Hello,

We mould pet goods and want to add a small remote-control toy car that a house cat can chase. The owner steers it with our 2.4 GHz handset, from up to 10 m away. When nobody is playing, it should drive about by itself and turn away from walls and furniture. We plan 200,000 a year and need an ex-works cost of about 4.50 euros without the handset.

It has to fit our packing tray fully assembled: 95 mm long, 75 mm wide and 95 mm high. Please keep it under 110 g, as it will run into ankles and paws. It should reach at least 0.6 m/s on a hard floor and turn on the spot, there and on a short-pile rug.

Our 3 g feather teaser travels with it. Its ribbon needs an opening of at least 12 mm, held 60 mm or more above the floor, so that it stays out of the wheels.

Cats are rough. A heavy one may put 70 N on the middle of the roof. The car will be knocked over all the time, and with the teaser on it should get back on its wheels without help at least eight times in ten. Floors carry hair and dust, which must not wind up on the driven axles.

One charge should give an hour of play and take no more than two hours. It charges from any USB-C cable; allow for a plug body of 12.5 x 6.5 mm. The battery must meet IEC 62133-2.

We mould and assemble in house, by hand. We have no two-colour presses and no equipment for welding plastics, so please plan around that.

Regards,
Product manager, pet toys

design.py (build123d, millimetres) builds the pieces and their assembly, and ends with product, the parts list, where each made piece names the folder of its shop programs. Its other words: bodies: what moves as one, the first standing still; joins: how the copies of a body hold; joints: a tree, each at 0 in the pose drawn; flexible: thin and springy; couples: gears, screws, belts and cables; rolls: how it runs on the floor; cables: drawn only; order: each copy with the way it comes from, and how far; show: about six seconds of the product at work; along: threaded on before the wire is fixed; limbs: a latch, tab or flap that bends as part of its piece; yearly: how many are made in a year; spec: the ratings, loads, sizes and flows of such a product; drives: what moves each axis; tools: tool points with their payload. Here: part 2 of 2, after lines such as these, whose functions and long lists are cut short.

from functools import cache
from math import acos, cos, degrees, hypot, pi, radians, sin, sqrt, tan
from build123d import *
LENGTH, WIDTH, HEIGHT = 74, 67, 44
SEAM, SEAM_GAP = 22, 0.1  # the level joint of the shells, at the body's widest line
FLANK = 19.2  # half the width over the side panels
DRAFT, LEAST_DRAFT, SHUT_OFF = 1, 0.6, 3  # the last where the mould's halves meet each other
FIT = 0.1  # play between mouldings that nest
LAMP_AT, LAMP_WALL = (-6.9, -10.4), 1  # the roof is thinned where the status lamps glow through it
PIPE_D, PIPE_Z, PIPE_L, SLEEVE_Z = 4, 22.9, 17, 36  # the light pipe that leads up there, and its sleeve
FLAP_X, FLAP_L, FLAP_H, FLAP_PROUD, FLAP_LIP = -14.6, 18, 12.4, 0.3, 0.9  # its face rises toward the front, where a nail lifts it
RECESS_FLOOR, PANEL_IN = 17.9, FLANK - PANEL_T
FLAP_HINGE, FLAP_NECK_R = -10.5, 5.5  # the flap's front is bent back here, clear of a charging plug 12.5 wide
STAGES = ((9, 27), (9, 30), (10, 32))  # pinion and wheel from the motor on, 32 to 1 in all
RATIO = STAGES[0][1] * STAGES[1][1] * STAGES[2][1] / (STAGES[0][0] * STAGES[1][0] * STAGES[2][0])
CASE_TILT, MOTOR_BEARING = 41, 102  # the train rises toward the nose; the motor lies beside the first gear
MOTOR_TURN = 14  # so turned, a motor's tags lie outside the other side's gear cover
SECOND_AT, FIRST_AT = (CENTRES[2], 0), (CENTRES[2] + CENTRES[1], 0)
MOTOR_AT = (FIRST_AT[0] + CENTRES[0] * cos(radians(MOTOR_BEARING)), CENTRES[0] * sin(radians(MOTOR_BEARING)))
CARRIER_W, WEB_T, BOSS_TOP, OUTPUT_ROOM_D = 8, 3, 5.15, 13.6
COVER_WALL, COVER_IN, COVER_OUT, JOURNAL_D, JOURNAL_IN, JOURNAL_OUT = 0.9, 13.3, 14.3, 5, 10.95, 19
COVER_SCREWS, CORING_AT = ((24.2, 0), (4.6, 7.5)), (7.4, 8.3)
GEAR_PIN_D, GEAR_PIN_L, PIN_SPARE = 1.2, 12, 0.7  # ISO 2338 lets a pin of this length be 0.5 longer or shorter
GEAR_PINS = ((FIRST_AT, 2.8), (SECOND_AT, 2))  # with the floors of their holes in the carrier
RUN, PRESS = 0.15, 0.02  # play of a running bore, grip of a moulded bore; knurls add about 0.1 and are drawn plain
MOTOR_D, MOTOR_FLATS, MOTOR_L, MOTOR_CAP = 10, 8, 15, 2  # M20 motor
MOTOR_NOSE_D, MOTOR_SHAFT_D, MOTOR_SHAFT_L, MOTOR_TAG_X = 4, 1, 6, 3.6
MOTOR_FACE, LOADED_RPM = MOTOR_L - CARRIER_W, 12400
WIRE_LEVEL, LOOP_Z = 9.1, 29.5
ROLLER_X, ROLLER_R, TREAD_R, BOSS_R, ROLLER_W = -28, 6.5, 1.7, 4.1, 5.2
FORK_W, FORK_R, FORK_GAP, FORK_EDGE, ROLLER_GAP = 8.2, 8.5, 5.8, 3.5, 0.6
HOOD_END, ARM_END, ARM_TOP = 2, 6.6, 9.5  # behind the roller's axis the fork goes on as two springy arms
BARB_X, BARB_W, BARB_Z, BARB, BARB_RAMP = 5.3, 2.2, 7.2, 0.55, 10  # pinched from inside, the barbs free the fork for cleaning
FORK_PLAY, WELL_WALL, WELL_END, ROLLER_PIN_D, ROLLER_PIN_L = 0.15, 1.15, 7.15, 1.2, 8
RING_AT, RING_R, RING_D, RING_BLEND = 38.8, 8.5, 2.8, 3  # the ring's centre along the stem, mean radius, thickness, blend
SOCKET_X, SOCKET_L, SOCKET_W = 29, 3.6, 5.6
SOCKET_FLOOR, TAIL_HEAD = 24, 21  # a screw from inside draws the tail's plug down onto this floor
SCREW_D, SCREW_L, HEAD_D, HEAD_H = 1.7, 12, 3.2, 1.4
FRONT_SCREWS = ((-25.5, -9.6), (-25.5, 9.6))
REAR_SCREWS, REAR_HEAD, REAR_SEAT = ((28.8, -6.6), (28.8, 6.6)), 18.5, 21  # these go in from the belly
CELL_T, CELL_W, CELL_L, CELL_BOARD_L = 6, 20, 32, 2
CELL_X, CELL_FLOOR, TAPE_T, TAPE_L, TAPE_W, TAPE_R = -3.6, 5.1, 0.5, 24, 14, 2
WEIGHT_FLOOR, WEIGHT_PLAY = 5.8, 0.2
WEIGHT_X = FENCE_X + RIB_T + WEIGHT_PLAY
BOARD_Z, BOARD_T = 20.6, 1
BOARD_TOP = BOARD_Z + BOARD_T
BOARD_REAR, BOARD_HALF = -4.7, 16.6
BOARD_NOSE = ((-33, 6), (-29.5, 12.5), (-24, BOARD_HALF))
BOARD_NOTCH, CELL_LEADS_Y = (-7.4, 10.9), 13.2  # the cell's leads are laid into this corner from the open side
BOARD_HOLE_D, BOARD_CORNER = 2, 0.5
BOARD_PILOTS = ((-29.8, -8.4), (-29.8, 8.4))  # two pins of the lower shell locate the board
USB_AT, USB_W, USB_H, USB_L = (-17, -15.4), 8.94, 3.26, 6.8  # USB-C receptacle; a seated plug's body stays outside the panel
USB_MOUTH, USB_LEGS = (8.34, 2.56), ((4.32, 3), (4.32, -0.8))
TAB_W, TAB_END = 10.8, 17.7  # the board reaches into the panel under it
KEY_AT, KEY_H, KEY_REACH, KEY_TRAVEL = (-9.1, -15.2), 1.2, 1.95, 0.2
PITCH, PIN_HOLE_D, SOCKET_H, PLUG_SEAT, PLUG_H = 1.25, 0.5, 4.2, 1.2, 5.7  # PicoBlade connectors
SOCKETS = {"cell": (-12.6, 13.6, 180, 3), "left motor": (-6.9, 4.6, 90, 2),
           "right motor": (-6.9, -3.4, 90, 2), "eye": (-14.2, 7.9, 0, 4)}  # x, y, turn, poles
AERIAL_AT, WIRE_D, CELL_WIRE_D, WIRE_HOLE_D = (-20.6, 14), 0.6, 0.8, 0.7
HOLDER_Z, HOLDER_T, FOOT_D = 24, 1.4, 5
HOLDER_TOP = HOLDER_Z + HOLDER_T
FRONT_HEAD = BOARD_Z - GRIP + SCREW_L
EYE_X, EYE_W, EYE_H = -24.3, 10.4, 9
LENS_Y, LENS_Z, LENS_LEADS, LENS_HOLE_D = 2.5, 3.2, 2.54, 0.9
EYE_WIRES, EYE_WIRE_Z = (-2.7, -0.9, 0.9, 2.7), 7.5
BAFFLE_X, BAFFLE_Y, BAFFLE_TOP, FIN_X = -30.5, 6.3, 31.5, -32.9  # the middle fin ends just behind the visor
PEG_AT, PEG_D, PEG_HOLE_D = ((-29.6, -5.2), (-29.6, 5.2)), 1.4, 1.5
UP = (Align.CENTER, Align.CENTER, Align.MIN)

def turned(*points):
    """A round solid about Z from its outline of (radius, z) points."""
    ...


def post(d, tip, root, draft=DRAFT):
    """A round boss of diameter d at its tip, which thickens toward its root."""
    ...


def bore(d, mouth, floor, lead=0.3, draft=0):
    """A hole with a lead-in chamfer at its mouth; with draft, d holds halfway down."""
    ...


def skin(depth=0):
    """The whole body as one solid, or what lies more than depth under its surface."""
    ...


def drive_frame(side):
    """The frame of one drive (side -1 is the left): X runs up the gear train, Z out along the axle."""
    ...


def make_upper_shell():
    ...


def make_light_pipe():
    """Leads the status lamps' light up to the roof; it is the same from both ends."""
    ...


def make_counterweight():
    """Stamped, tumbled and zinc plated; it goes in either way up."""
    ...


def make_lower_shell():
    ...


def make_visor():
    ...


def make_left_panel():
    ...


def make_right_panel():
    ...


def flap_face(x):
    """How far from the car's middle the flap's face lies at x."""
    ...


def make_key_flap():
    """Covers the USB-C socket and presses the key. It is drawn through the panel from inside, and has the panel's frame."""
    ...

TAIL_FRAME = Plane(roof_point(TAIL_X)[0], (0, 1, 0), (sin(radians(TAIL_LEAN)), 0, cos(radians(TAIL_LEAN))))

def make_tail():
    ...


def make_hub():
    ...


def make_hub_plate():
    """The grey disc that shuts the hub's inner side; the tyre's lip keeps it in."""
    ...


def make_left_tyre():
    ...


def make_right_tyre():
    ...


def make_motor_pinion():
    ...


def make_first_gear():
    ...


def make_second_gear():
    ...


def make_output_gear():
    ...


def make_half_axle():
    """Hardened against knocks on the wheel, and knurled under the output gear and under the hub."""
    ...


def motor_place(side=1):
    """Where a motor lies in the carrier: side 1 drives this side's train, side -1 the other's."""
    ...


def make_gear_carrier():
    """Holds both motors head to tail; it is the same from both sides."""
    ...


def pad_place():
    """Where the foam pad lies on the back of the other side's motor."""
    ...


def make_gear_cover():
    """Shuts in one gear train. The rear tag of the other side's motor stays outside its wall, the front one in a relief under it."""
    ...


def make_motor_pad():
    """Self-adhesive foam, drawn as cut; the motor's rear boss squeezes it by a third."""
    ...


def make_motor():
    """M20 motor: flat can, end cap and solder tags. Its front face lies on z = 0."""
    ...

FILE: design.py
def make_motor_rotor():
    with BuildPart() as rotor:
        with Locations((0, 0, 1.1 - MOTOR_L)):
            Cylinder(MOTOR_SHAFT_D / 2, MOTOR_L - 1.1 + MOTOR_SHAFT_L, align=UP)
            Cylinder(2.7, MOTOR_L - MOTOR_CAP - 0.2, align=UP)
        chamfer(rotor.edges().sort_by(Axis.Z)[-1], 0.1)
    return rotor.part


def dowel(d, length):
    """ISO 2338 pin."""
    with BuildPart() as pin:
        Cylinder(d / 2, length, align=UP)
        chamfer(pin.edges().filter_by(GeomType.CIRCLE), d / 10)
    return pin.part


def make_gear_pin():
    return dowel(GEAR_PIN_D, GEAR_PIN_L)


def make_screw():
    with BuildPart() as screw:
        add(turned((0, -SCREW_L), (0.15, -SCREW_L), (SCREW_D / 2, 1.36 - SCREW_L), (SCREW_D / 2, 0), (HEAD_D / 2, 0),
                   (HEAD_D / 2, 0.8), (1.1, HEAD_H), (0, HEAD_H)))
        with BuildSketch(Plane.XY.offset(HEAD_H)):
            Rectangle(1.7, 0.4)
            Rectangle(0.4, 1.7)
        extrude(amount=-0.8, mode=Mode.SUBTRACT)
    return screw.part


# ---------------------------------------------------------------- caster: the origin lies on the floor, under the roller's axis

def caster_skin():
    return skin().moved(Pos(-ROLLER_X, 0, 0))


def caster_block(width, rear, front=-2 * FORK_R, top=BOARD_Z):
    """A drafted block that has this width at the level of the roller's axis, and reaches there from front to rear."""
    with BuildPart() as block:
        with Locations(((front + rear) / 2, 0, 0)):
            Box(rear - front, width, top, align=UP)
        draft(block.faces().sort_by(Axis.Z)[1:-1], Plane.XY.offset(ROLLER_R), LEAST_DRAFT)
    return block.part


def arch(radius, width, edge, rear):
    """A wheel arch: round above the roller's axis, with rounded edges and drafted cheeks."""
    with BuildPart() as solid:
        with BuildSketch(Plane.XY.offset(ROLLER_R)) as plan:
            RectangleRounded(2 * radius, width + 0.2, edge)
        extrude(amount=-ROLLER_R)
        half = split(plan.sketch, Plane.YZ, mode=Mode.PRIVATE)
        revolve(half.faces(), Axis((0, 0, ROLLER_R), (0, -1, 0)), 180)
        add(caster_block(width, rear), mode=Mode.INTERSECT)
    return solid.part


def roller_room():
    return arch(ROLLER_R + ROLLER_GAP, FORK_GAP, 2.4, FORK_R)


def fork_outside(play=0, end=ARM_END):
    """The fork's hood and the block that its arms are cut from. With play it is wider, and still seats on its crown and arms."""
    with BuildPart() as solid:
        add(arch(FORK_R + play / 5, FORK_W + play, FORK_EDGE, HOOD_END + play))
        add(caster_block(FORK_W + play, end, 0, ARM_TOP + play / 5))
    return solid.part


def caster_well():
    """The slot in the nose, whose walls shut the roller's pin in."""
    with BuildPart() as well:
        add(fork_outside(FORK_PLAY, WELL_END))
        add(roller_room())
    return well.part


def well_wall():
    width, rear = FORK_W + FORK_PLAY + 2 * WELL_WALL, WELL_END + WELL_WALL
    with BuildPart() as wall:
        add(arch(FORK_R + WELL_WALL, width, FORK_EDGE + WELL_WALL, rear))
        add(caster_block(width, rear, 0, ARM_TOP + FORK_PLAY + WELL_WALL))
    return wall.part


def barb_windows():
    """The windows in the well's sides, on whose sills the fork's barbs catch."""
    with BuildPart() as windows:
        with BuildSketch(Plane.XY.offset(BARB_Z - FIT)):
            with Locations(*[(BARB_X - FIT, way * (FORK_W / 2 + WELL_WALL)) for way in (-1, 1)]):
                Rectangle(BARB_W + 0.6, 2 * WELL_WALL)
        extrude(amount=FORK_R, taper=-SHUT_OFF)
    return windows.part


def fork_room():
    """The roller's room in the fork, and the gap between its arms."""
    with BuildPart() as room:
        add(roller_room())
        add(caster_block(FORK_GAP, 2 * FORK_R, HOOD_END + FIT))
    return room.part


def make_caster_fork():
    def ramp(reach):
        """The point of a barb's holding face that lies so far out from the well's side."""
        return (FORK_W + FORK_PLAY) / 2 + reach, BARB_Z + reach * tan(radians(BARB_RAMP))

    tip_y, tip_z = ramp(BARB)
    with BuildPart() as barbs:
        with BuildSketch(Plane.YZ.offset(BARB_X)):
            Polygon(ramp(-0.3), (tip_y, tip_z), (tip_y, tip_z + 0.3), (ramp(-0.3)[0], ARM_TOP), align=None)
        extrude(amount=BARB_W / 2, both=True)
        mirror(about=Plane.XZ)
    with BuildPart() as fork:
        add(fork_outside())
        add(caster_skin(), mode=Mode.INTERSECT)
        add(fork_room(), mode=Mode.SUBTRACT)
        add(barbs.part)
        with Locations((0, 0, ROLLER_R)):
            Cylinder(ROLLER_PIN_D / 2 + 0.02, 2 * FORK_W, rotation=(90, 0, 0), mode=Mode.SUBTRACT)
    return fork.part


def make_caster_roller():
    with BuildPart() as roller:
        with BuildSketch(Plane.XZ):
            with Locations((ROLLER_R - TREAD_R, 0)):
                Circle(TREAD_R)
            with BuildLine():
                for way in (-1, 1):
                    ThreePointArc((0, way * ROLLER_W / 2), (2.4, way * (ROLLER_W / 2 - 0.3)), (BOSS_R, way * 1.45))
                Line((0, -ROLLER_W / 2), (0, ROLLER_W / 2))
                Line((BOSS_R, -1.45), (BOSS_R, 1.45))
            make_face()
        revolve(axis=Axis.Z)
        Hole(ROLLER_PIN_D / 2 + FIT)
    return roller.part


def make_roller_pin():
    return dowel(ROLLER_PIN_D, ROLLER_PIN_L)


# ---------------------------------------------------------------- electrics

def make_cell():
    """Pouch cell 602030; the origin lies under the middle of cell and protection board."""
    with BuildPart() as cell:
        with Locations((CELL_BOARD_L / 2, 0, 0)):
            Box(CELL_L - CELL_BOARD_L, CELL_W, CELL_T, align=UP)
        fillet(cell.edges(), 0.5)
    return cell.part


def make_cell_protection():
    with BuildPart() as board:
        with Locations(((CELL_BOARD_L - CELL_L) / 2, 0, CELL_T / 2)):
            Box(CELL_BOARD_L, CELL_W - 1.5, CELL_T - 1)
        fillet(board.faces().sort_by(Axis.X)[0].edges(), 0.5)
    return board.part


def make_cell_tape():
    with BuildPart() as tape:
        with BuildSketch():
            RectangleRounded(TAPE_L, TAPE_W, TAPE_R)
        extrude(amount=TAPE_T)
    return tape.part


def socket_place(name):
    x, y, turn, _ = SOCKETS[name]
    return Location((x, y, BOARD_TOP), turn)


def pole_offsets(poles):
    return [(k - (poles - 1) / 2) * PITCH for k in range(poles)]


def pole_points(name, z=0):
    """The poles of a connector in the car, z above the board."""
    return [(socket_place(name) * Pos(x, 0, z)).position for x in pole_offsets(SOCKETS[name][3])]


def main_board_outline():
    front, rear = USB_AT[0] - TAB_W / 2, USB_AT[0] + TAB_W / 2
    return [(BOARD_REAR, -BOARD_HALF), (BOARD_REAR, BOARD_NOTCH[1]), BOARD_NOTCH, (BOARD_NOTCH[0], BOARD_HALF),
            *BOARD_NOSE[::-1], *[(x, -y) for x, y in BOARD_NOSE],
            (front, -BOARD_HALF), (front, -TAB_END), (rear, -TAB_END), (rear, -BOARD_HALF)]


def make_main_board():
    with BuildPart() as board:
        with BuildSketch():
            with BuildLine():
                FilletPolyline(*main_board_outline(), radius=BOARD_CORNER, close=True)
            make_face()
            with Locations(*FRONT_SCREWS):
                Circle(BOARD_HOLE_D / 2, mode=Mode.SUBTRACT)
            with Locations(*PEG_AT, *BOARD_PILOTS):
                Circle(PEG_HOLE_D / 2, mode=Mode.SUBTRACT)
            with Locations(*[(USB_AT[0] + way * x, USB_AT[1] + y) for x, y in USB_LEGS for way in (-1, 1)]):
                SlotOverall(1.2, 0.6, rotation=90, mode=Mode.SUBTRACT)
            with Locations(*[(pole.X, pole.Y) for name in SOCKETS for pole in pole_points(name)]):
                Circle(PIN_HOLE_D / 2, mode=Mode.SUBTRACT)
            with Locations(AERIAL_AT):
                Circle(WIRE_HOLE_D / 2, mode=Mode.SUBTRACT)
        extrude(amount=BOARD_T)
    return board.part


def make_usb_socket():
    """USB Type-C receptacle for power only; its mouth faces -Y."""
    mouth = Plane((0, -USB_L / 2, USB_H / 2), (1, 0, 0), (0, -1, 0))
    with BuildPart() as socket:
        with BuildSketch(mouth):
            RectangleRounded(USB_W, USB_H, 1.3)
        extrude(amount=-USB_L)
        with BuildSketch(mouth):
            RectangleRounded(*USB_MOUTH, 1)
        extrude(amount=-6.2, mode=Mode.SUBTRACT)
        with BuildSketch(mouth.offset(-1.5)):
            Rectangle(6.7, 0.7)
        extrude(amount=-4.7)
        with Locations(*[(way * x, y, -BOARD_T) for x, y in USB_LEGS for way in (-1, 1)]):
            Box(0.3, 0.8, BOARD_T + USB_H / 2, align=UP)
    return socket.part


def key_stem(grow=0, length=KEY_REACH):
    with BuildPart() as stem:
        with Locations((0, length / 2 - KEY_REACH, KEY_H / 2)):
            Box(1.7 + 2 * grow, length, 0.7 + 2 * grow)
    return stem.part


def make_key_switch():
    """Side-push tactile switch; its plunger points to -Y."""
    with BuildPart() as switch:
        Box(3, 2.5, KEY_H, align=UP)
        Box(4, 1.4, 0.15, align=UP)
        add(key_stem(0.03, KEY_REACH + KEY_TRAVEL), mode=Mode.SUBTRACT)
    return switch.part


def make_key_plunger():
    return key_stem()


def plug_section(poles, grip=0):
    """A PicoBlade plug's outline, with the two ribs that key it."""
    length = (poles - 1) * PITCH + 2
    with BuildSketch() as outline:
        with Locations((0, 0.35)):
            Rectangle(length + grip, 2.1 + grip)
        with Locations((0.2 - length / 2, -0.8), (length / 2 - 0.2, -0.8)):
            Rectangle(0.4, 0.2)
    return outline.sketch


def board_socket(poles):
    with BuildPart() as socket:
        with Locations((0, 0.45, 0)):
            Box((poles - 1) * PITCH + 3, 3.2, SOCKET_H, align=UP)
        extrude(plug_section(poles).moved(Pos(Z=PLUG_SEAT)), amount=SOCKET_H, mode=Mode.SUBTRACT)
        with Locations(*[(x, 0, -BOARD_T - 0.8) for x in pole_offsets(poles)]):
            Cylinder(0.17, BOARD_T + 0.8, align=UP)
    return socket.part


def lead_plug(poles):
    with BuildPart() as plug:
        extrude(plug_section(poles, PRESS).moved(Pos(Z=PLUG_SEAT)), amount=PLUG_H - PLUG_SEAT)
        with Locations((0, 0.35, PLUG_H - 0.8)):
            Box((poles - 1) * PITCH + 3, 2.5, 0.8, align=UP)
    return plug.part


def make_motor_socket():
    return board_socket(2)


def make_motor_plug():
    return lead_plug(2)


def make_cell_socket():
    return board_socket(3)


def make_cell_plug():
    return lead_plug(3)


def make_eye_socket():
    return board_socket(4)


def make_eye_plug():
    return lead_plug(4)


def make_aerial():
    """A quarter-wave wire, 31 long above the board, which passes behind the visor's hook and lies under the roof."""
    with BuildPart() as aerial:
        with BuildLine():
            Line((0, 0, -BOARD_T - 0.5), (0, 0, 6))
            Spline((0, 0, 6), (3, -0.6, 11.5), (7, -5, 15.5), (7.5, -15.8, 16.5), tangents=((0, 0, 1), (0, -1, 0)))
        with BuildSketch(Plane.XY.offset(-BOARD_T - 0.5)):
            Circle(WIRE_D / 2)
        sweep()
    return aerial.part


def make_eye_holder():
    """Stands on the main board, takes the eye board in two grooves, and keeps the emitter's light off the receiver."""
    screw_x, screw_y = FRONT_SCREWS[1]
    rear = EYE_X + BOARD_T + 1.2
    with BuildPart() as holder:
        with BuildSketch(Plane.XY.offset(HOLDER_Z)):
            with Locations((screw_x, 0)):
                SlotCenterToCenter(2 * screw_y, FOOT_D + 0.4, rotation=90)
            with Locations(((BAFFLE_X + rear) / 2 - 0.2, 0)):
                RectangleRounded(rear - BAFFLE_X + 0.8, 2 * BAFFLE_Y + 0.8, 0.6)
            with Locations((BAFFLE_X, 0)):
                RectangleRounded(2 * (BAFFLE_X - FIN_X + 0.2), 2, 0.4)
        extrude(amount=HOLDER_T)
        with BuildSketch(Plane.XY.offset(HOLDER_TOP)):
            with Locations(((FIN_X + EYE_X - FIT) / 2, 0)):
                Rectangle(EYE_X - FIT - FIN_X, 1.1)
            with Locations(*[((BAFFLE_X + rear) / 2, way * (BAFFLE_Y - 0.9)) for way in (-1, 1)]):
                Rectangle(rear - BAFFLE_X, 1.8)
        extrude(amount=BAFFLE_TOP - HOLDER_TOP, taper=LEAST_DRAFT)
        with BuildSketch(Plane.XY.offset(HOLDER_TOP)):
            with Locations((EYE_X + BOARD_T / 2, 0)):
                Rectangle(BOARD_T + 2 * FIT, EYE_W + 3 * FIT)
        extrude(amount=BAFFLE_TOP - HOLDER_TOP, taper=-LEAST_DRAFT, mode=Mode.SUBTRACT)
        with Locations(*FRONT_SCREWS):
            add(post(FOOT_D, BOARD_TOP, HOLDER_Z))
            add(bore(BOARD_HOLE_D, HOLDER_TOP, BOARD_TOP), mode=Mode.SUBTRACT)
        with Locations(*PEG_AT):
            add(turned((0, BOARD_Z), (PEG_D / 2 - 0.3, BOARD_Z), (PEG_D / 2, BOARD_Z + 0.3), (PEG_D / 2, BOARD_TOP),
                       (1.1, BOARD_TOP), (1.15, HOLDER_Z), (0, HOLDER_Z)))
    return holder.part


def lens_leads():
    """The holes for the leads of emitter and receiver in the eye board."""
    return [(way * LENS_Y, LENS_Z + up * LENS_LEADS / 2) for way in (-1, 1) for up in (-1, 1)]


def make_eye_board():
    """X runs across the car and Y up; the lenses stand on the underside."""
    with BuildPart() as board:
        with BuildSketch():
            with Locations((0, EYE_H / 2)):
                RectangleRounded(EYE_W, EYE_H, BOARD_CORNER)
            with Locations(*lens_leads()):
                Circle(LENS_HOLE_D / 2, mode=Mode.SUBTRACT)
            with Locations(*[(x, EYE_WIRE_Z) for x in EYE_WIRES]):
                Circle(WIRE_HOLE_D / 2, mode=Mode.SUBTRACT)
        extrude(amount=BOARD_T)
    return board.part


def make_lens():
    """The 3 mm case of the infrared emitter and of the phototransistor, with clipped leads."""
    with BuildPart() as lens:
        Cylinder(1.9, 1, align=UP)
        Cylinder(1.5, 3.8, align=UP)
        with Locations((0, 0, 3.8)):
            Sphere(1.5)
        with Locations((0, -LENS_LEADS / 2, -BOARD_T - 0.8), (0, LENS_LEADS / 2, -BOARD_T - 0.8)):
            Box(0.5, 0.5, BOARD_T + 0.8, align=UP)
    return lens.part


# ---------------------------------------------------------------- placing

SIDES = {"left": -1, "right": 1}
LEFT_PANEL = Plane((0, 0, SEAM), (1, 0, 0), (0, -1, 0)).location
RIGHT_PANEL = Plane((0, 0, SEAM), (-1, 0, 0), (0, 1, 0)).location
EYE_BOARD = Plane((EYE_X, 0, HOLDER_TOP), (0, 1, 0), (1, 0, 0)).location


def meshed(angle, bearing, teeth, mate_teeth):
    """The turn of a gear that lies on this bearing from a gear at this angle, and meshes with it."""
    return bearing + 180 - 180 / mate_teeth - (angle - bearing) * teeth / mate_teeth


SECOND_TURN = meshed(0, 0, *STAGES[2][::-1])
FIRST_TURN = meshed(SECOND_TURN, 0, *STAGES[1][::-1])
PINION_TURN = meshed(FIRST_TURN, MOTOR_BEARING, *STAGES[0][::-1])


def on_drives(at=(0, 0), z=0, turn=0):
    """The same place in the left and in the right drive."""
    return [drive_frame(side).location * Location((*at, z), turn) for side in SIDES.values()]


def lens_place(way):
    return EYE_BOARD * Location((way * LENS_Y, LENS_Z, 0), (0, 180, 0))


def lead(d, colour, *way):
    """A wire through points, each with the direction in which it runs there."""
    return {"d": d, "finish": f"{colour} pvc", "through": [["body", list(Vector(at)), list(Vector(to).normalized())] for at, to in way]}


def cell_leads():
    """From the protection board round the right rib's front end, back between rib and sill, and up through the board's notch."""
    start, level = CELL_X - CELL_L / 2 + CELL_BOARD_L / 2, CELL_FLOOR + TAPE_T + CELL_T - 1.5
    rise = (BOARD_NOTCH[0] + BOARD_REAR) / 2
    leads = []
    for k, colour, pole in zip((-1, 0, 1), ("red", "black", "white"), pole_points("cell", PLUG_H)):
        y, loop = CELL_LEADS_Y + 0.85 * k, (rise - pole.X) / 2
        leads.append(lead(CELL_WIRE_D, colour, ((start, CELL_W / 2 - 0.75, level - 1.1 * (k + 1)), (0, 1, 0)),
                          ((start + 4, y, level), (1, 0, 0)), ((rise - 4, y, level), (1, 0, 0)), ((rise, y, level + 4), (0, 0, 1)),
                          ((rise, y, pole.Z + 1 + k / 2), (0, 0, 1)), ((rise - loop, (y + pole.Y) / 2, pole.Z + 1 + k / 2 + loop), (-1, 0, 0)),
                          (pole, (0, 0, -1))))
    return leads


def motor_leads(name):
    """From the tags, which lie beside the far side's cover, round the outside of that cover to the plug."""
    motor = Plane(drive_frame(-SIDES[name]).location * motor_place(-1) * Pos(Z=WIRE_LEVEL))
    at, level = motor.from_local_coords, motor.origin.Y
    leads = []
    for k, colour, pole in zip((1, -1), ("red", "black"), pole_points(f"{name} motor", PLUG_H)):
        way = [(at((k * MOTOR_TAG_X, -0.6)), -motor.y_dir)]
        if k < 0:
            way.append((at((0, -4.2)), motor.x_dir))
        if name == "left":
            rise, bend = pole.X + 0.3 + 0.45 * k, (level - pole.Y) / 2
            way += [(at((6.5, 0.4 * k - 3.8)), motor.x_dir), ((rise, level, LOOP_Z), (0, 0, 1)),
                    (((rise + pole.X) / 2, level - bend, LOOP_Z + bend), (0, -1, 0)), ((pole.X, pole.Y, LOOP_Z), (0, 0, -1))]
        else:
            high = 38.5 - 0.35 * k
            way += [((5.9, level, high), (-1, 0, 0)), ((-1, level + 2, high), (-1, 0.7, -0.1)), ((pole.X + 1.5, pole.Y - 0.8, 34.5), (-0.6, 0.3, -1))]
        leads.append(lead(WIRE_D, colour, *way, (pole, (0, 0, -1))))
    return leads


def eye_leads():
    leads = []
    for y, colour, pole in zip(EYE_WIRES[::-1], ("red", "yellow", "white", "black"), pole_points("eye", PLUG_H)):
        start = (EYE_BOARD * Pos(y, EYE_WIRE_Z, BOARD_T)).position
        leads.append(lead(WIRE_D, colour, (start, (1, 0, 0)), ((pole.X - 0.4, (y + pole.Y) / 2 + 0.5, start.Z - 0.3), (0.3, 1, -0.3)), (pole, (0, 0, -1))))
    return leads


if __name__ == "__main__":
    screw, lens = make_screw(), make_lens()
    roller = Location((ROLLER_X, 0, ROLLER_R), (90, 0, 0))
    cell = Pos(CELL_X, 0, CELL_FLOOR + TAPE_T)
    assembly = Compound(children=[
        Location() * make_lower_shell(),  # Lower shell-1
        Location() * make_upper_shell(),  # Upper shell-1
        Location() * make_visor(),  # Visor-1
        LEFT_PANEL * make_left_panel(),  # Left panel-1
        RIGHT_PANEL * make_right_panel(),  # Right panel-1
        LEFT_PANEL * make_key_flap(),  # Key flap-1
        Location() * make_tail(),  # Tail-1
        Pos(*LAMP_AT, PIPE_Z) * make_light_pipe(),  # Light pipe-1
        *[place * make_hub() for place in on_drives()],  # Hub
        *[place * make_hub_plate() for place in on_drives()],  # Hub plate
        on_drives()[0] * make_left_tyre(),  # Left tyre-1
        on_drives()[1] * make_right_tyre(),  # Right tyre-1
        on_drives()[0] * make_gear_carrier(),  # Gear carrier-1
        *[place * make_gear_cover() for place in on_drives()],  # Gear cover
        *[place * make_half_axle() for place in on_drives()],  # Half axle
        *[place * make_output_gear() for place in on_drives()],  # Output gear
        *[place * make_second_gear() for place in on_drives(SECOND_AT, turn=SECOND_TURN)],  # Second gear
        *[place * make_first_gear() for place in on_drives(FIRST_AT, turn=FIRST_TURN)],  # First gear
        *[place * make_motor_pinion() for place in on_drives(MOTOR_AT, turn=PINION_TURN)],  # Motor pinion
        *[place * make_motor() for place in on_drives(MOTOR_AT, MOTOR_FACE, -MOTOR_TURN)],  # Motor
        *[place * make_motor_rotor() for place in on_drives(MOTOR_AT, MOTOR_FACE)],  # Motor rotor
        *[place * pad_place() * make_motor_pad() for place in on_drives()[::-1]],  # Motor pad
        *[place * make_gear_pin() for at, floor in GEAR_PINS for place in on_drives(at, floor)],  # Gear pin
        *[place * screw for at in COVER_SCREWS for place in on_drives(at, COVER_OUT)],  # Screw
        Pos(*FRONT_SCREWS[0], FRONT_HEAD) * screw,  # Screw-5
        Pos(*FRONT_SCREWS[1], FRONT_HEAD) * screw,  # Screw-6
        Location((*REAR_SCREWS[0], REAR_HEAD), (180, 0, 0)) * screw,  # Screw-7
        Location((*REAR_SCREWS[1], REAR_HEAD), (180, 0, 0)) * screw,  # Screw-8
        Location((SOCKET_X, 0, TAIL_HEAD), (180, 0, 0)) * screw,  # Screw-9
        Pos(ROLLER_X, 0, 0) * make_caster_fork(),  # Caster fork-1
        roller * make_caster_roller(),  # Caster roller-1
        roller * Pos(Z=-ROLLER_PIN_L / 2) * make_roller_pin(),  # Roller pin-1
        Pos(WEIGHT_X, 0, WEIGHT_FLOOR) * make_counterweight(),  # Counterweight-1
        Pos(CELL_X + CELL_BOARD_L / 2, 0, CELL_FLOOR) * make_cell_tape(),  # Cell tape-1
        cell * make_cell(),  # Cell-1
        cell * make_cell_protection(),  # Cell protection-1
        Pos(Z=BOARD_Z) * make_main_board(),  # Main board-1
        Pos(*USB_AT, BOARD_TOP) * make_usb_socket(),  # USB socket-1
        Pos(*KEY_AT, BOARD_TOP) * make_key_switch(),  # Key switch-1
        Pos(*KEY_AT, BOARD_TOP) * make_key_plunger(),  # Key plunger-1
        Pos(*AERIAL_AT, BOARD_TOP) * make_aerial(),  # Aerial-1
        *[socket_place(f"{name} motor") * make_motor_socket() for name in SIDES],  # Motor socket
        *[socket_place(f"{name} motor") * make_motor_plug() for name in SIDES],  # Motor plug
        socket_place("cell") * make_cell_socket(),  # Cell socket-1
        socket_place("cell") * make_cell_plug(),  # Cell plug-1
        socket_place("eye") * make_eye_socket(),  # Eye socket-1
        socket_place("eye") * make_eye_plug(),  # Eye plug-1
        Location() * make_eye_holder(),  # Eye holder-1
        EYE_BOARD * make_eye_board(),  # Eye board-1
        lens_place(1) * lens,  # Infrared emitter-1
        lens_place(-1) * lens,  # Infrared receiver-1
    ])


# ---------------------------------------------------------------- product

def made(folder, material, finish):
    return {"folder": folder, "material": material, "finish": finish}


def bought(name, material, finish, grams):
    return {"bought": name, "material": material, "finish": finish, "grams": grams}


def put(copies, way=None, travel=0):
    return {"put": copies, "from": list(way), "travel": travel} if way else {"put": copies}


def hinge(name, on, at, axis=(0, -1, 0)):
    return {"name": name, "type": "hinge", "on": on, "moves": name, "at": list(at), "axis": list(axis)}


WHITE, GREY, TURQUOISE = "#f4f4f4 plastic", "#8f8f91 plastic", "#10ced2 rubber"
MOTOR = "small brushed DC motor M20, 3.7 V, 15000 rpm, with knurled shaft and varistor ring"
CELL = "lithium polymer pouch cell 602030, 3.7 V, 300 mAh, with protection board and thermistor"
KEY = "side-push tactile switch B3U-3000P, 12 V 50 mA, 1.6 N"
ABOVE, BELOW = (0, 0, 1), (0, 0, -1)
DRIVES = [(name, n, side, (0, side, 0)) for n, (name, side) in enumerate(SIDES.items(), 1)]

product = {
    "name": "Remote-control cat toy car",
    "yearly": 200000,
    "pieces": {
        "Lower shell": made("lower_shell", "ABS", WHITE),
        "Upper shell": made("upper_shell", "ABS", WHITE),
        "Visor": made("visor", "PC", "#161a19 plastic"),  # a black grade that passes infrared
        "Left panel": made("left_panel", "ABS", GREY),
        "Right panel": made("right_panel", "ABS", GREY),
        "Key flap": made("key_flap", "silicone", TURQUOISE),
        "Tail": made("tail", "TPU", "#8f8f91 rubber"),  # 55 Shore D, stiff enough to carry a teaser
        "Light pipe": made("light_pipe", "acrylic", "clear"),
        "Hub": made("hub", "ABS", WHITE),
        "Hub plate": made("hub_plate", "ABS", GREY),
        "Left tyre": made("left_tyre", "silicone", TURQUOISE),
        "Right tyre": made("right_tyre", "silicone", TURQUOISE),
        "Gear carrier": made("gear_carrier", "acetal (POM)", "black plastic"),
        "Gear cover": made("gear_cover", "acetal (POM)", "black plastic"),
        "Half axle": made("half_axle", "bolt steel 23MnB4", "nickel"),
        "Output gear": made("output_gear", "acetal (POM)", "white plastic"),
        "Second gear": made("second_gear", "PA6", "#e8e0c8 plastic"),
        "First gear": made("first_gear", "acetal (POM)", "white plastic"),
        "Motor pinion": made("motor_pinion", "PA6", "#e8e0c8 plastic"),
        "Caster fork": made("caster_fork", "ABS", GREY),
        "Caster roller": made("caster_roller", "acetal (POM)", GREY),
        "Counterweight": made("counterweight", "mild steel S235", "zinc steel"),
        "Motor pad": made("motor_pad", "foam", "black foam"),
        "Cell tape": made("cell_tape", "foam", "white foam"),
        "Main board": made("main_board", "FR4", "green"),
        "Eye board": made("eye_board", "FR4", "green"),
        "Eye holder": made("eye_holder", "ABS", "black plastic"),
        "Motor": bought(MOTOR, "steel", "zinc steel", 3.2),
        "Motor rotor": bought(MOTOR, "steel", "steel", 1.3),
        "Gear pin": {"bought": "ISO2338 1.2x12"},
        "Roller pin": {"bought": "ISO2338 1.2x8"},
        "Screw": {"bought": "TAPPING 1.7x12"},
        "Cell": bought(CELL, "foil pouch, lithium polymer", "silver foil", 7.2),
        "Cell protection": bought(CELL, "circuit board under polyimide tape", "yellow tape", 0.5),
        "USB socket": bought("USB-C receptacle USB4125, 6 pins, 5 V 3 A", "stainless steel", "nickel", 0.7),
        "Key switch": bought(KEY, "LCP", "black plastic", 0.02),
        "Key plunger": bought(KEY, "LCP", "black plastic", 0.01),
        "Aerial": {**bought("insulated copper wire 0.6 mm, quarter-wave aerial for 2.4 GHz", "copper wire, pvc", "white pvc", 0.04), "flexible": True},
        **{f"{name} socket": bought(f"PicoBlade 53047 board header, {poles} pins, 1 A", "nylon", "#e8e0c8 plastic", 0.03 * poles)
           for name, poles in (("Motor", 2), ("Cell", 3), ("Eye", 4))},
        **{f"{name} plug": bought(f"PicoBlade 51021 crimp plug, {poles} pins, 1 A", "nylon", "white plastic", 0.02 * poles)
           for name, poles in (("Motor", 2), ("Cell", 3), ("Eye", 4))},
        "Infrared emitter": bought("infrared LED 3 mm, 940 nm, 1.3 V 100 mA", "epoxy", "#9aa6d8 plastic", 0.1),
        "Infrared receiver": bought("phototransistor 3 mm, 940 nm, with daylight filter", "epoxy", "black plastic", 0.1),
    },
    "bodies": {
        "body": ["Lower shell-1"],
        **{body: copies for name, n, _, _ in DRIVES for body, copies in (
            (f"{name} wheel", [f"Half axle-{n}", f"Output gear-{n}", f"Hub-{n}", f"Hub plate-{n}", f"{name.title()} tyre-1"]),
            (f"{name} second gear", [f"Second gear-{n}"]),
            (f"{name} first gear", [f"First gear-{n}"]),
            (f"{name} rotor", [f"Motor rotor-{n}", f"Motor pinion-{n}"]))},
        "roller": ["Caster roller-1"],
        "key": ["Key plunger-1"],
    },
    # The gear pins are plain: whatever their fit, blind holes in carrier and cover shut them in.
    "joins": [
        *[join for _, n, _, _ in DRIVES for join in (
            [f"Motor pinion-{n}", f"Motor rotor-{n}", "press"],
            [f"Output gear-{n}", f"Half axle-{n}", "press"],
            [f"Hub-{n}", f"Half axle-{n}", "press"],
            [f"Motor pad-{n}", f"Motor-{n}", "glue"],
            [f"Motor socket-{n}", "Main board-1", "solder"],
            [f"Motor plug-{n}", f"Motor socket-{n}", "press"])],
        *[[f"Gear pin-{n}", "Gear carrier-1", "press"] for n in (1, 2, 3, 4)],
        ["Left tyre-1", "Hub-1", "snap"],
        ["Right tyre-1", "Hub-2", "snap"],
        ["Key flap-1", "Left panel-1", "snap"],
        ["Light pipe-1", "Upper shell-1", "glue"],
        ["Visor-1", "Upper shell-1", "snap"],
        ["Counterweight-1", "Lower shell-1", "glue"],  # a film of epoxy keeps it from rattling; the gear case shuts it in
        ["Cell tape-1", "Lower shell-1", "glue"],
        ["Cell-1", "Cell tape-1", "glue"],
        ["Caster fork-1", "Lower shell-1", "snap"],
        *[[f"{part}-1", "Main board-1", "solder"] for part in ("USB socket", "Key switch", "Aerial", "Cell socket", "Eye socket")],
        *[[f"Infrared {part}-1", "Eye board-1", "solder"] for part in ("emitter", "receiver")],
        *[[f"{name} plug-1", f"{name} socket-1", "press"] for name in ("Cell", "Eye")],
    ],
    "joints": [
        *[hinge(f"{name} {part}", "body", drive_frame(side).from_local_coords((*at, CARRIER_W))) for name, _, side, _ in DRIVES
          for part, at in (("wheel", (0, 0)), ("second gear", SECOND_AT), ("first gear", FIRST_AT), ("rotor", MOTOR_AT))],
        hinge("roller", "body", (ROLLER_X, 0, ROLLER_R)),
        {"name": "key", "type": "slide", "on": "body", "moves": "key", "at": [*KEY_AT, BOARD_TOP + KEY_H / 2], "axis": [0, 1, 0],
         "range": [0, KEY_TRAVEL]},
    ],
    "limbs": [{"name": "flap", "of": "Key flap-1", "box": [[FLAP_X - FLAP_L, -FLAP_H, RECESS_FLOOR - 0.5], [FLAP_HINGE, FLAP_H, FLANK + 2]],
               "at": [FLAP_HINGE, -flap_face(FLAP_HINGE), SEAM], "axis": [0, 0, 1], "range": [0, 150]}],
    "couples": [
        {"follows": f"{name} {follower}", "drive": f"{name} {driver}", "ratio": -wheel / pinion, "between": [f"{small}-{n}", f"{large}-{n}"]}
        for name, n, _, _ in DRIVES
        for (pinion, wheel), follower, driver, small, large in zip(
            STAGES, ("rotor", "first gear", "second gear"), ("first gear", "second gear", "wheel"),
            ("Motor pinion", "First gear", "Second gear"), ("First gear", "Second gear", "Output gear"))
    ],
    # The motor is rated at 0.13 mN m, and would stall at 0.45 mN m and 0.375 A; the three stages pass on about 73%.
    # The bridge limits each motor to 0.2 V on a 1.3 ohm shunt: 0.154 A, 0.167 mN m and 0.24 W when it is held, and too
    # little to lift the nose. The controller ramps starts and reversals over 0.2 s, briskly enough to rock the car off
    # its side, and ends a stall after 2 s.
    # The speed is that on a level floor, at half the rated torque.
    "drives": [{"joint": f"{name} wheel", "by": [f"Motor-{n}", f"Motor rotor-{n}"], "rated": 0.003, "peak": 0.0039, "speed": 6 * LOADED_RPM / RATIO}
               for name, n, _, _ in DRIVES],
    "rolls": {"along": [-1, 0, 0], "wheels": [["left wheel", "Left tyre-1"], ["right wheel", "Right tyre-1"], ["roller", "Caster roller-1"]]},
    "tools": [{"on": "Tail-1", "at": list(TAIL_FRAME.from_local_coords((0, 0, RING_AT + RING_R))), "payload_kg": 0.003}],
    # Rails: USB-C, 5 V, 0.26 A, to the charger and the cell's thermistor. Cell, 3.7 V, 0.25 A running and 0.37 A with both motors
    # held, through its protection board and a 0.5 A resettable fuse to the dual bridge, the status lamps and the regulator.
    # Regulator, 3 V, 0.06 A, to controller, radio and eye. Switched off, the car draws about 10 microamperes.
    # Each motor: one half of the bridge, by a red and a black lead. Cell: plus, minus and thermistor. Eye: 3 V, the
    # emitter's switch, the receiver's signal and ground. The key and the touch sensor sit on the main board; on the key,
    # the controller stops the car by putting the bridge to sleep. There is no brake and no encoder.
    "cables": [*cell_leads(), *motor_leads("left"), *motor_leads("right"), *eye_leads()],

    "order": [
        *[{"group": f"{name} axle", "steps": [put([f"Half axle-{n}"]), put([f"Output gear-{n}"], (0, -side, 0), 10)]} for name, n, side, _ in DRIVES],
        {"group": "gear case", "steps": [
            put(["Gear carrier-1"]),
            *[step for _, n, side, out in DRIVES for step in (
                put([f"Gear pin-{n}", f"Gear pin-{n + 2}"], out, 14),
                put([f"Motor-{n}", f"Motor rotor-{n}"], (0, -side, 0), 28),
                put([f"Motor pinion-{n}"], out, 6),
                put([f"Motor pad-{n}"], (0, -side, 0), 6))],
            *[step for name, n, _, out in DRIVES for step in (
                put([f"@{name} axle"], out, 15),
                put([f"Second gear-{n}"], out, 25),
                put([f"First gear-{n}"], out, 22),
                put([f"Gear cover-{n}"], out, 23),
                put([f"Screw-{n}", f"Screw-{n + 2}"], out, 28))]]},
        {"group": "eye", "steps": [put(["Eye board-1"]), put(["Infrared emitter-1", "Infrared receiver-1"], (-1, 0, 0), 5)]},
        {"group": "electronics", "steps": [
            put(["Main board-1"]),
            put(["Key switch-1", "Key plunger-1"], ABOVE, 5),
            put(["USB socket-1", "Motor socket-1", "Motor socket-2", "Cell socket-1", "Eye socket-1"], ABOVE, 8),
            put(["Aerial-1"], ABOVE, 18)]},
        {"group": "left side", "steps": [put(["Left panel-1"]), put(["Key flap-1"], (0, 1, 0), 10)]},
        {"group": "caster", "steps": [put(["Caster fork-1"]), put(["Caster roller-1"], BELOW, 15), put(["Roller pin-1"], (0, -1, 0), 10)]},
        {"group": "roof", "steps": [
            put(["Upper shell-1"]),
            put(["Tail-1"], ABOVE, 20),
            put(["Screw-9"], BELOW, 15),
            put(["Light pipe-1"], BELOW, 22)]},
        *[{"group": f"{name} wheel", "steps": [put([f"Hub-{n}"]), put([f"Hub plate-{n}"], (0, -side, 0), 6), put([f"{name.title()} tyre-1"], out, 15)]}
          for name, n, side, out in DRIVES],
        put(["Lower shell-1"]),
        put(["@caster"], BELOW, 16),
        put(["Counterweight-1"], ABOVE, 20),
        put(["Cell tape-1"], ABOVE, 20),
        put(["Cell-1", "Cell protection-1"], ABOVE, 20),  # its leads are laid out over the right sill
        put(["@gear case"], ABOVE, 20),
        put(["@electronics"], ABOVE, 22),
        put(["Eye holder-1"], ABOVE, 20),
        put(["@eye"], ABOVE, 16),
        put(["Eye plug-1", "Motor plug-1", "Motor plug-2", "Cell plug-1"], ABOVE, 18),  # both sides are still open
        put(["@left side"], (0, -1, 0), 20),
        put(["Right panel-1"], (0, 1, 0), 20),
        put(["@roof"], ABOVE, 24),
        put(["Screw-5", "Screw-6"], ABOVE, 34),
        put(["Screw-7", "Screw-8"], BELOW, 30),
        put(["Visor-1"], ABOVE, 22),
        *[put([f"@{name} wheel"], out, 12) for name, _, _, out in DRIVES],
    ],
    "show": [
        {"move": {"key": KEY_TRAVEL}, "seconds": 0.3},
        {"move": {"key": 0}, "light": True, "seconds": 0.3},
        {"move": {"roll": 220}, "seconds": 1.8},
        {"move": {"roll": 100}, "seconds": 1.1},
        {"move": {"roll": 260}, "seconds": 1.3},
        {"move": {"flap": 120}, "seconds": 0.7},
        {"move": {"flap": 0}, "seconds": 0.5},
    ],
    "spec": {"size": [None, WIDTH, None], "grams": 95, "volts": 3.7, "watts": 0.9, "run_hours": 1, "use": "toy, indoor",
             "loads": [{"on": "Upper shell-1", "newtons": 70, "way": list(BELOW), "at": [0, 0, HEIGHT]}]},  # a heavy cat stands on it
}
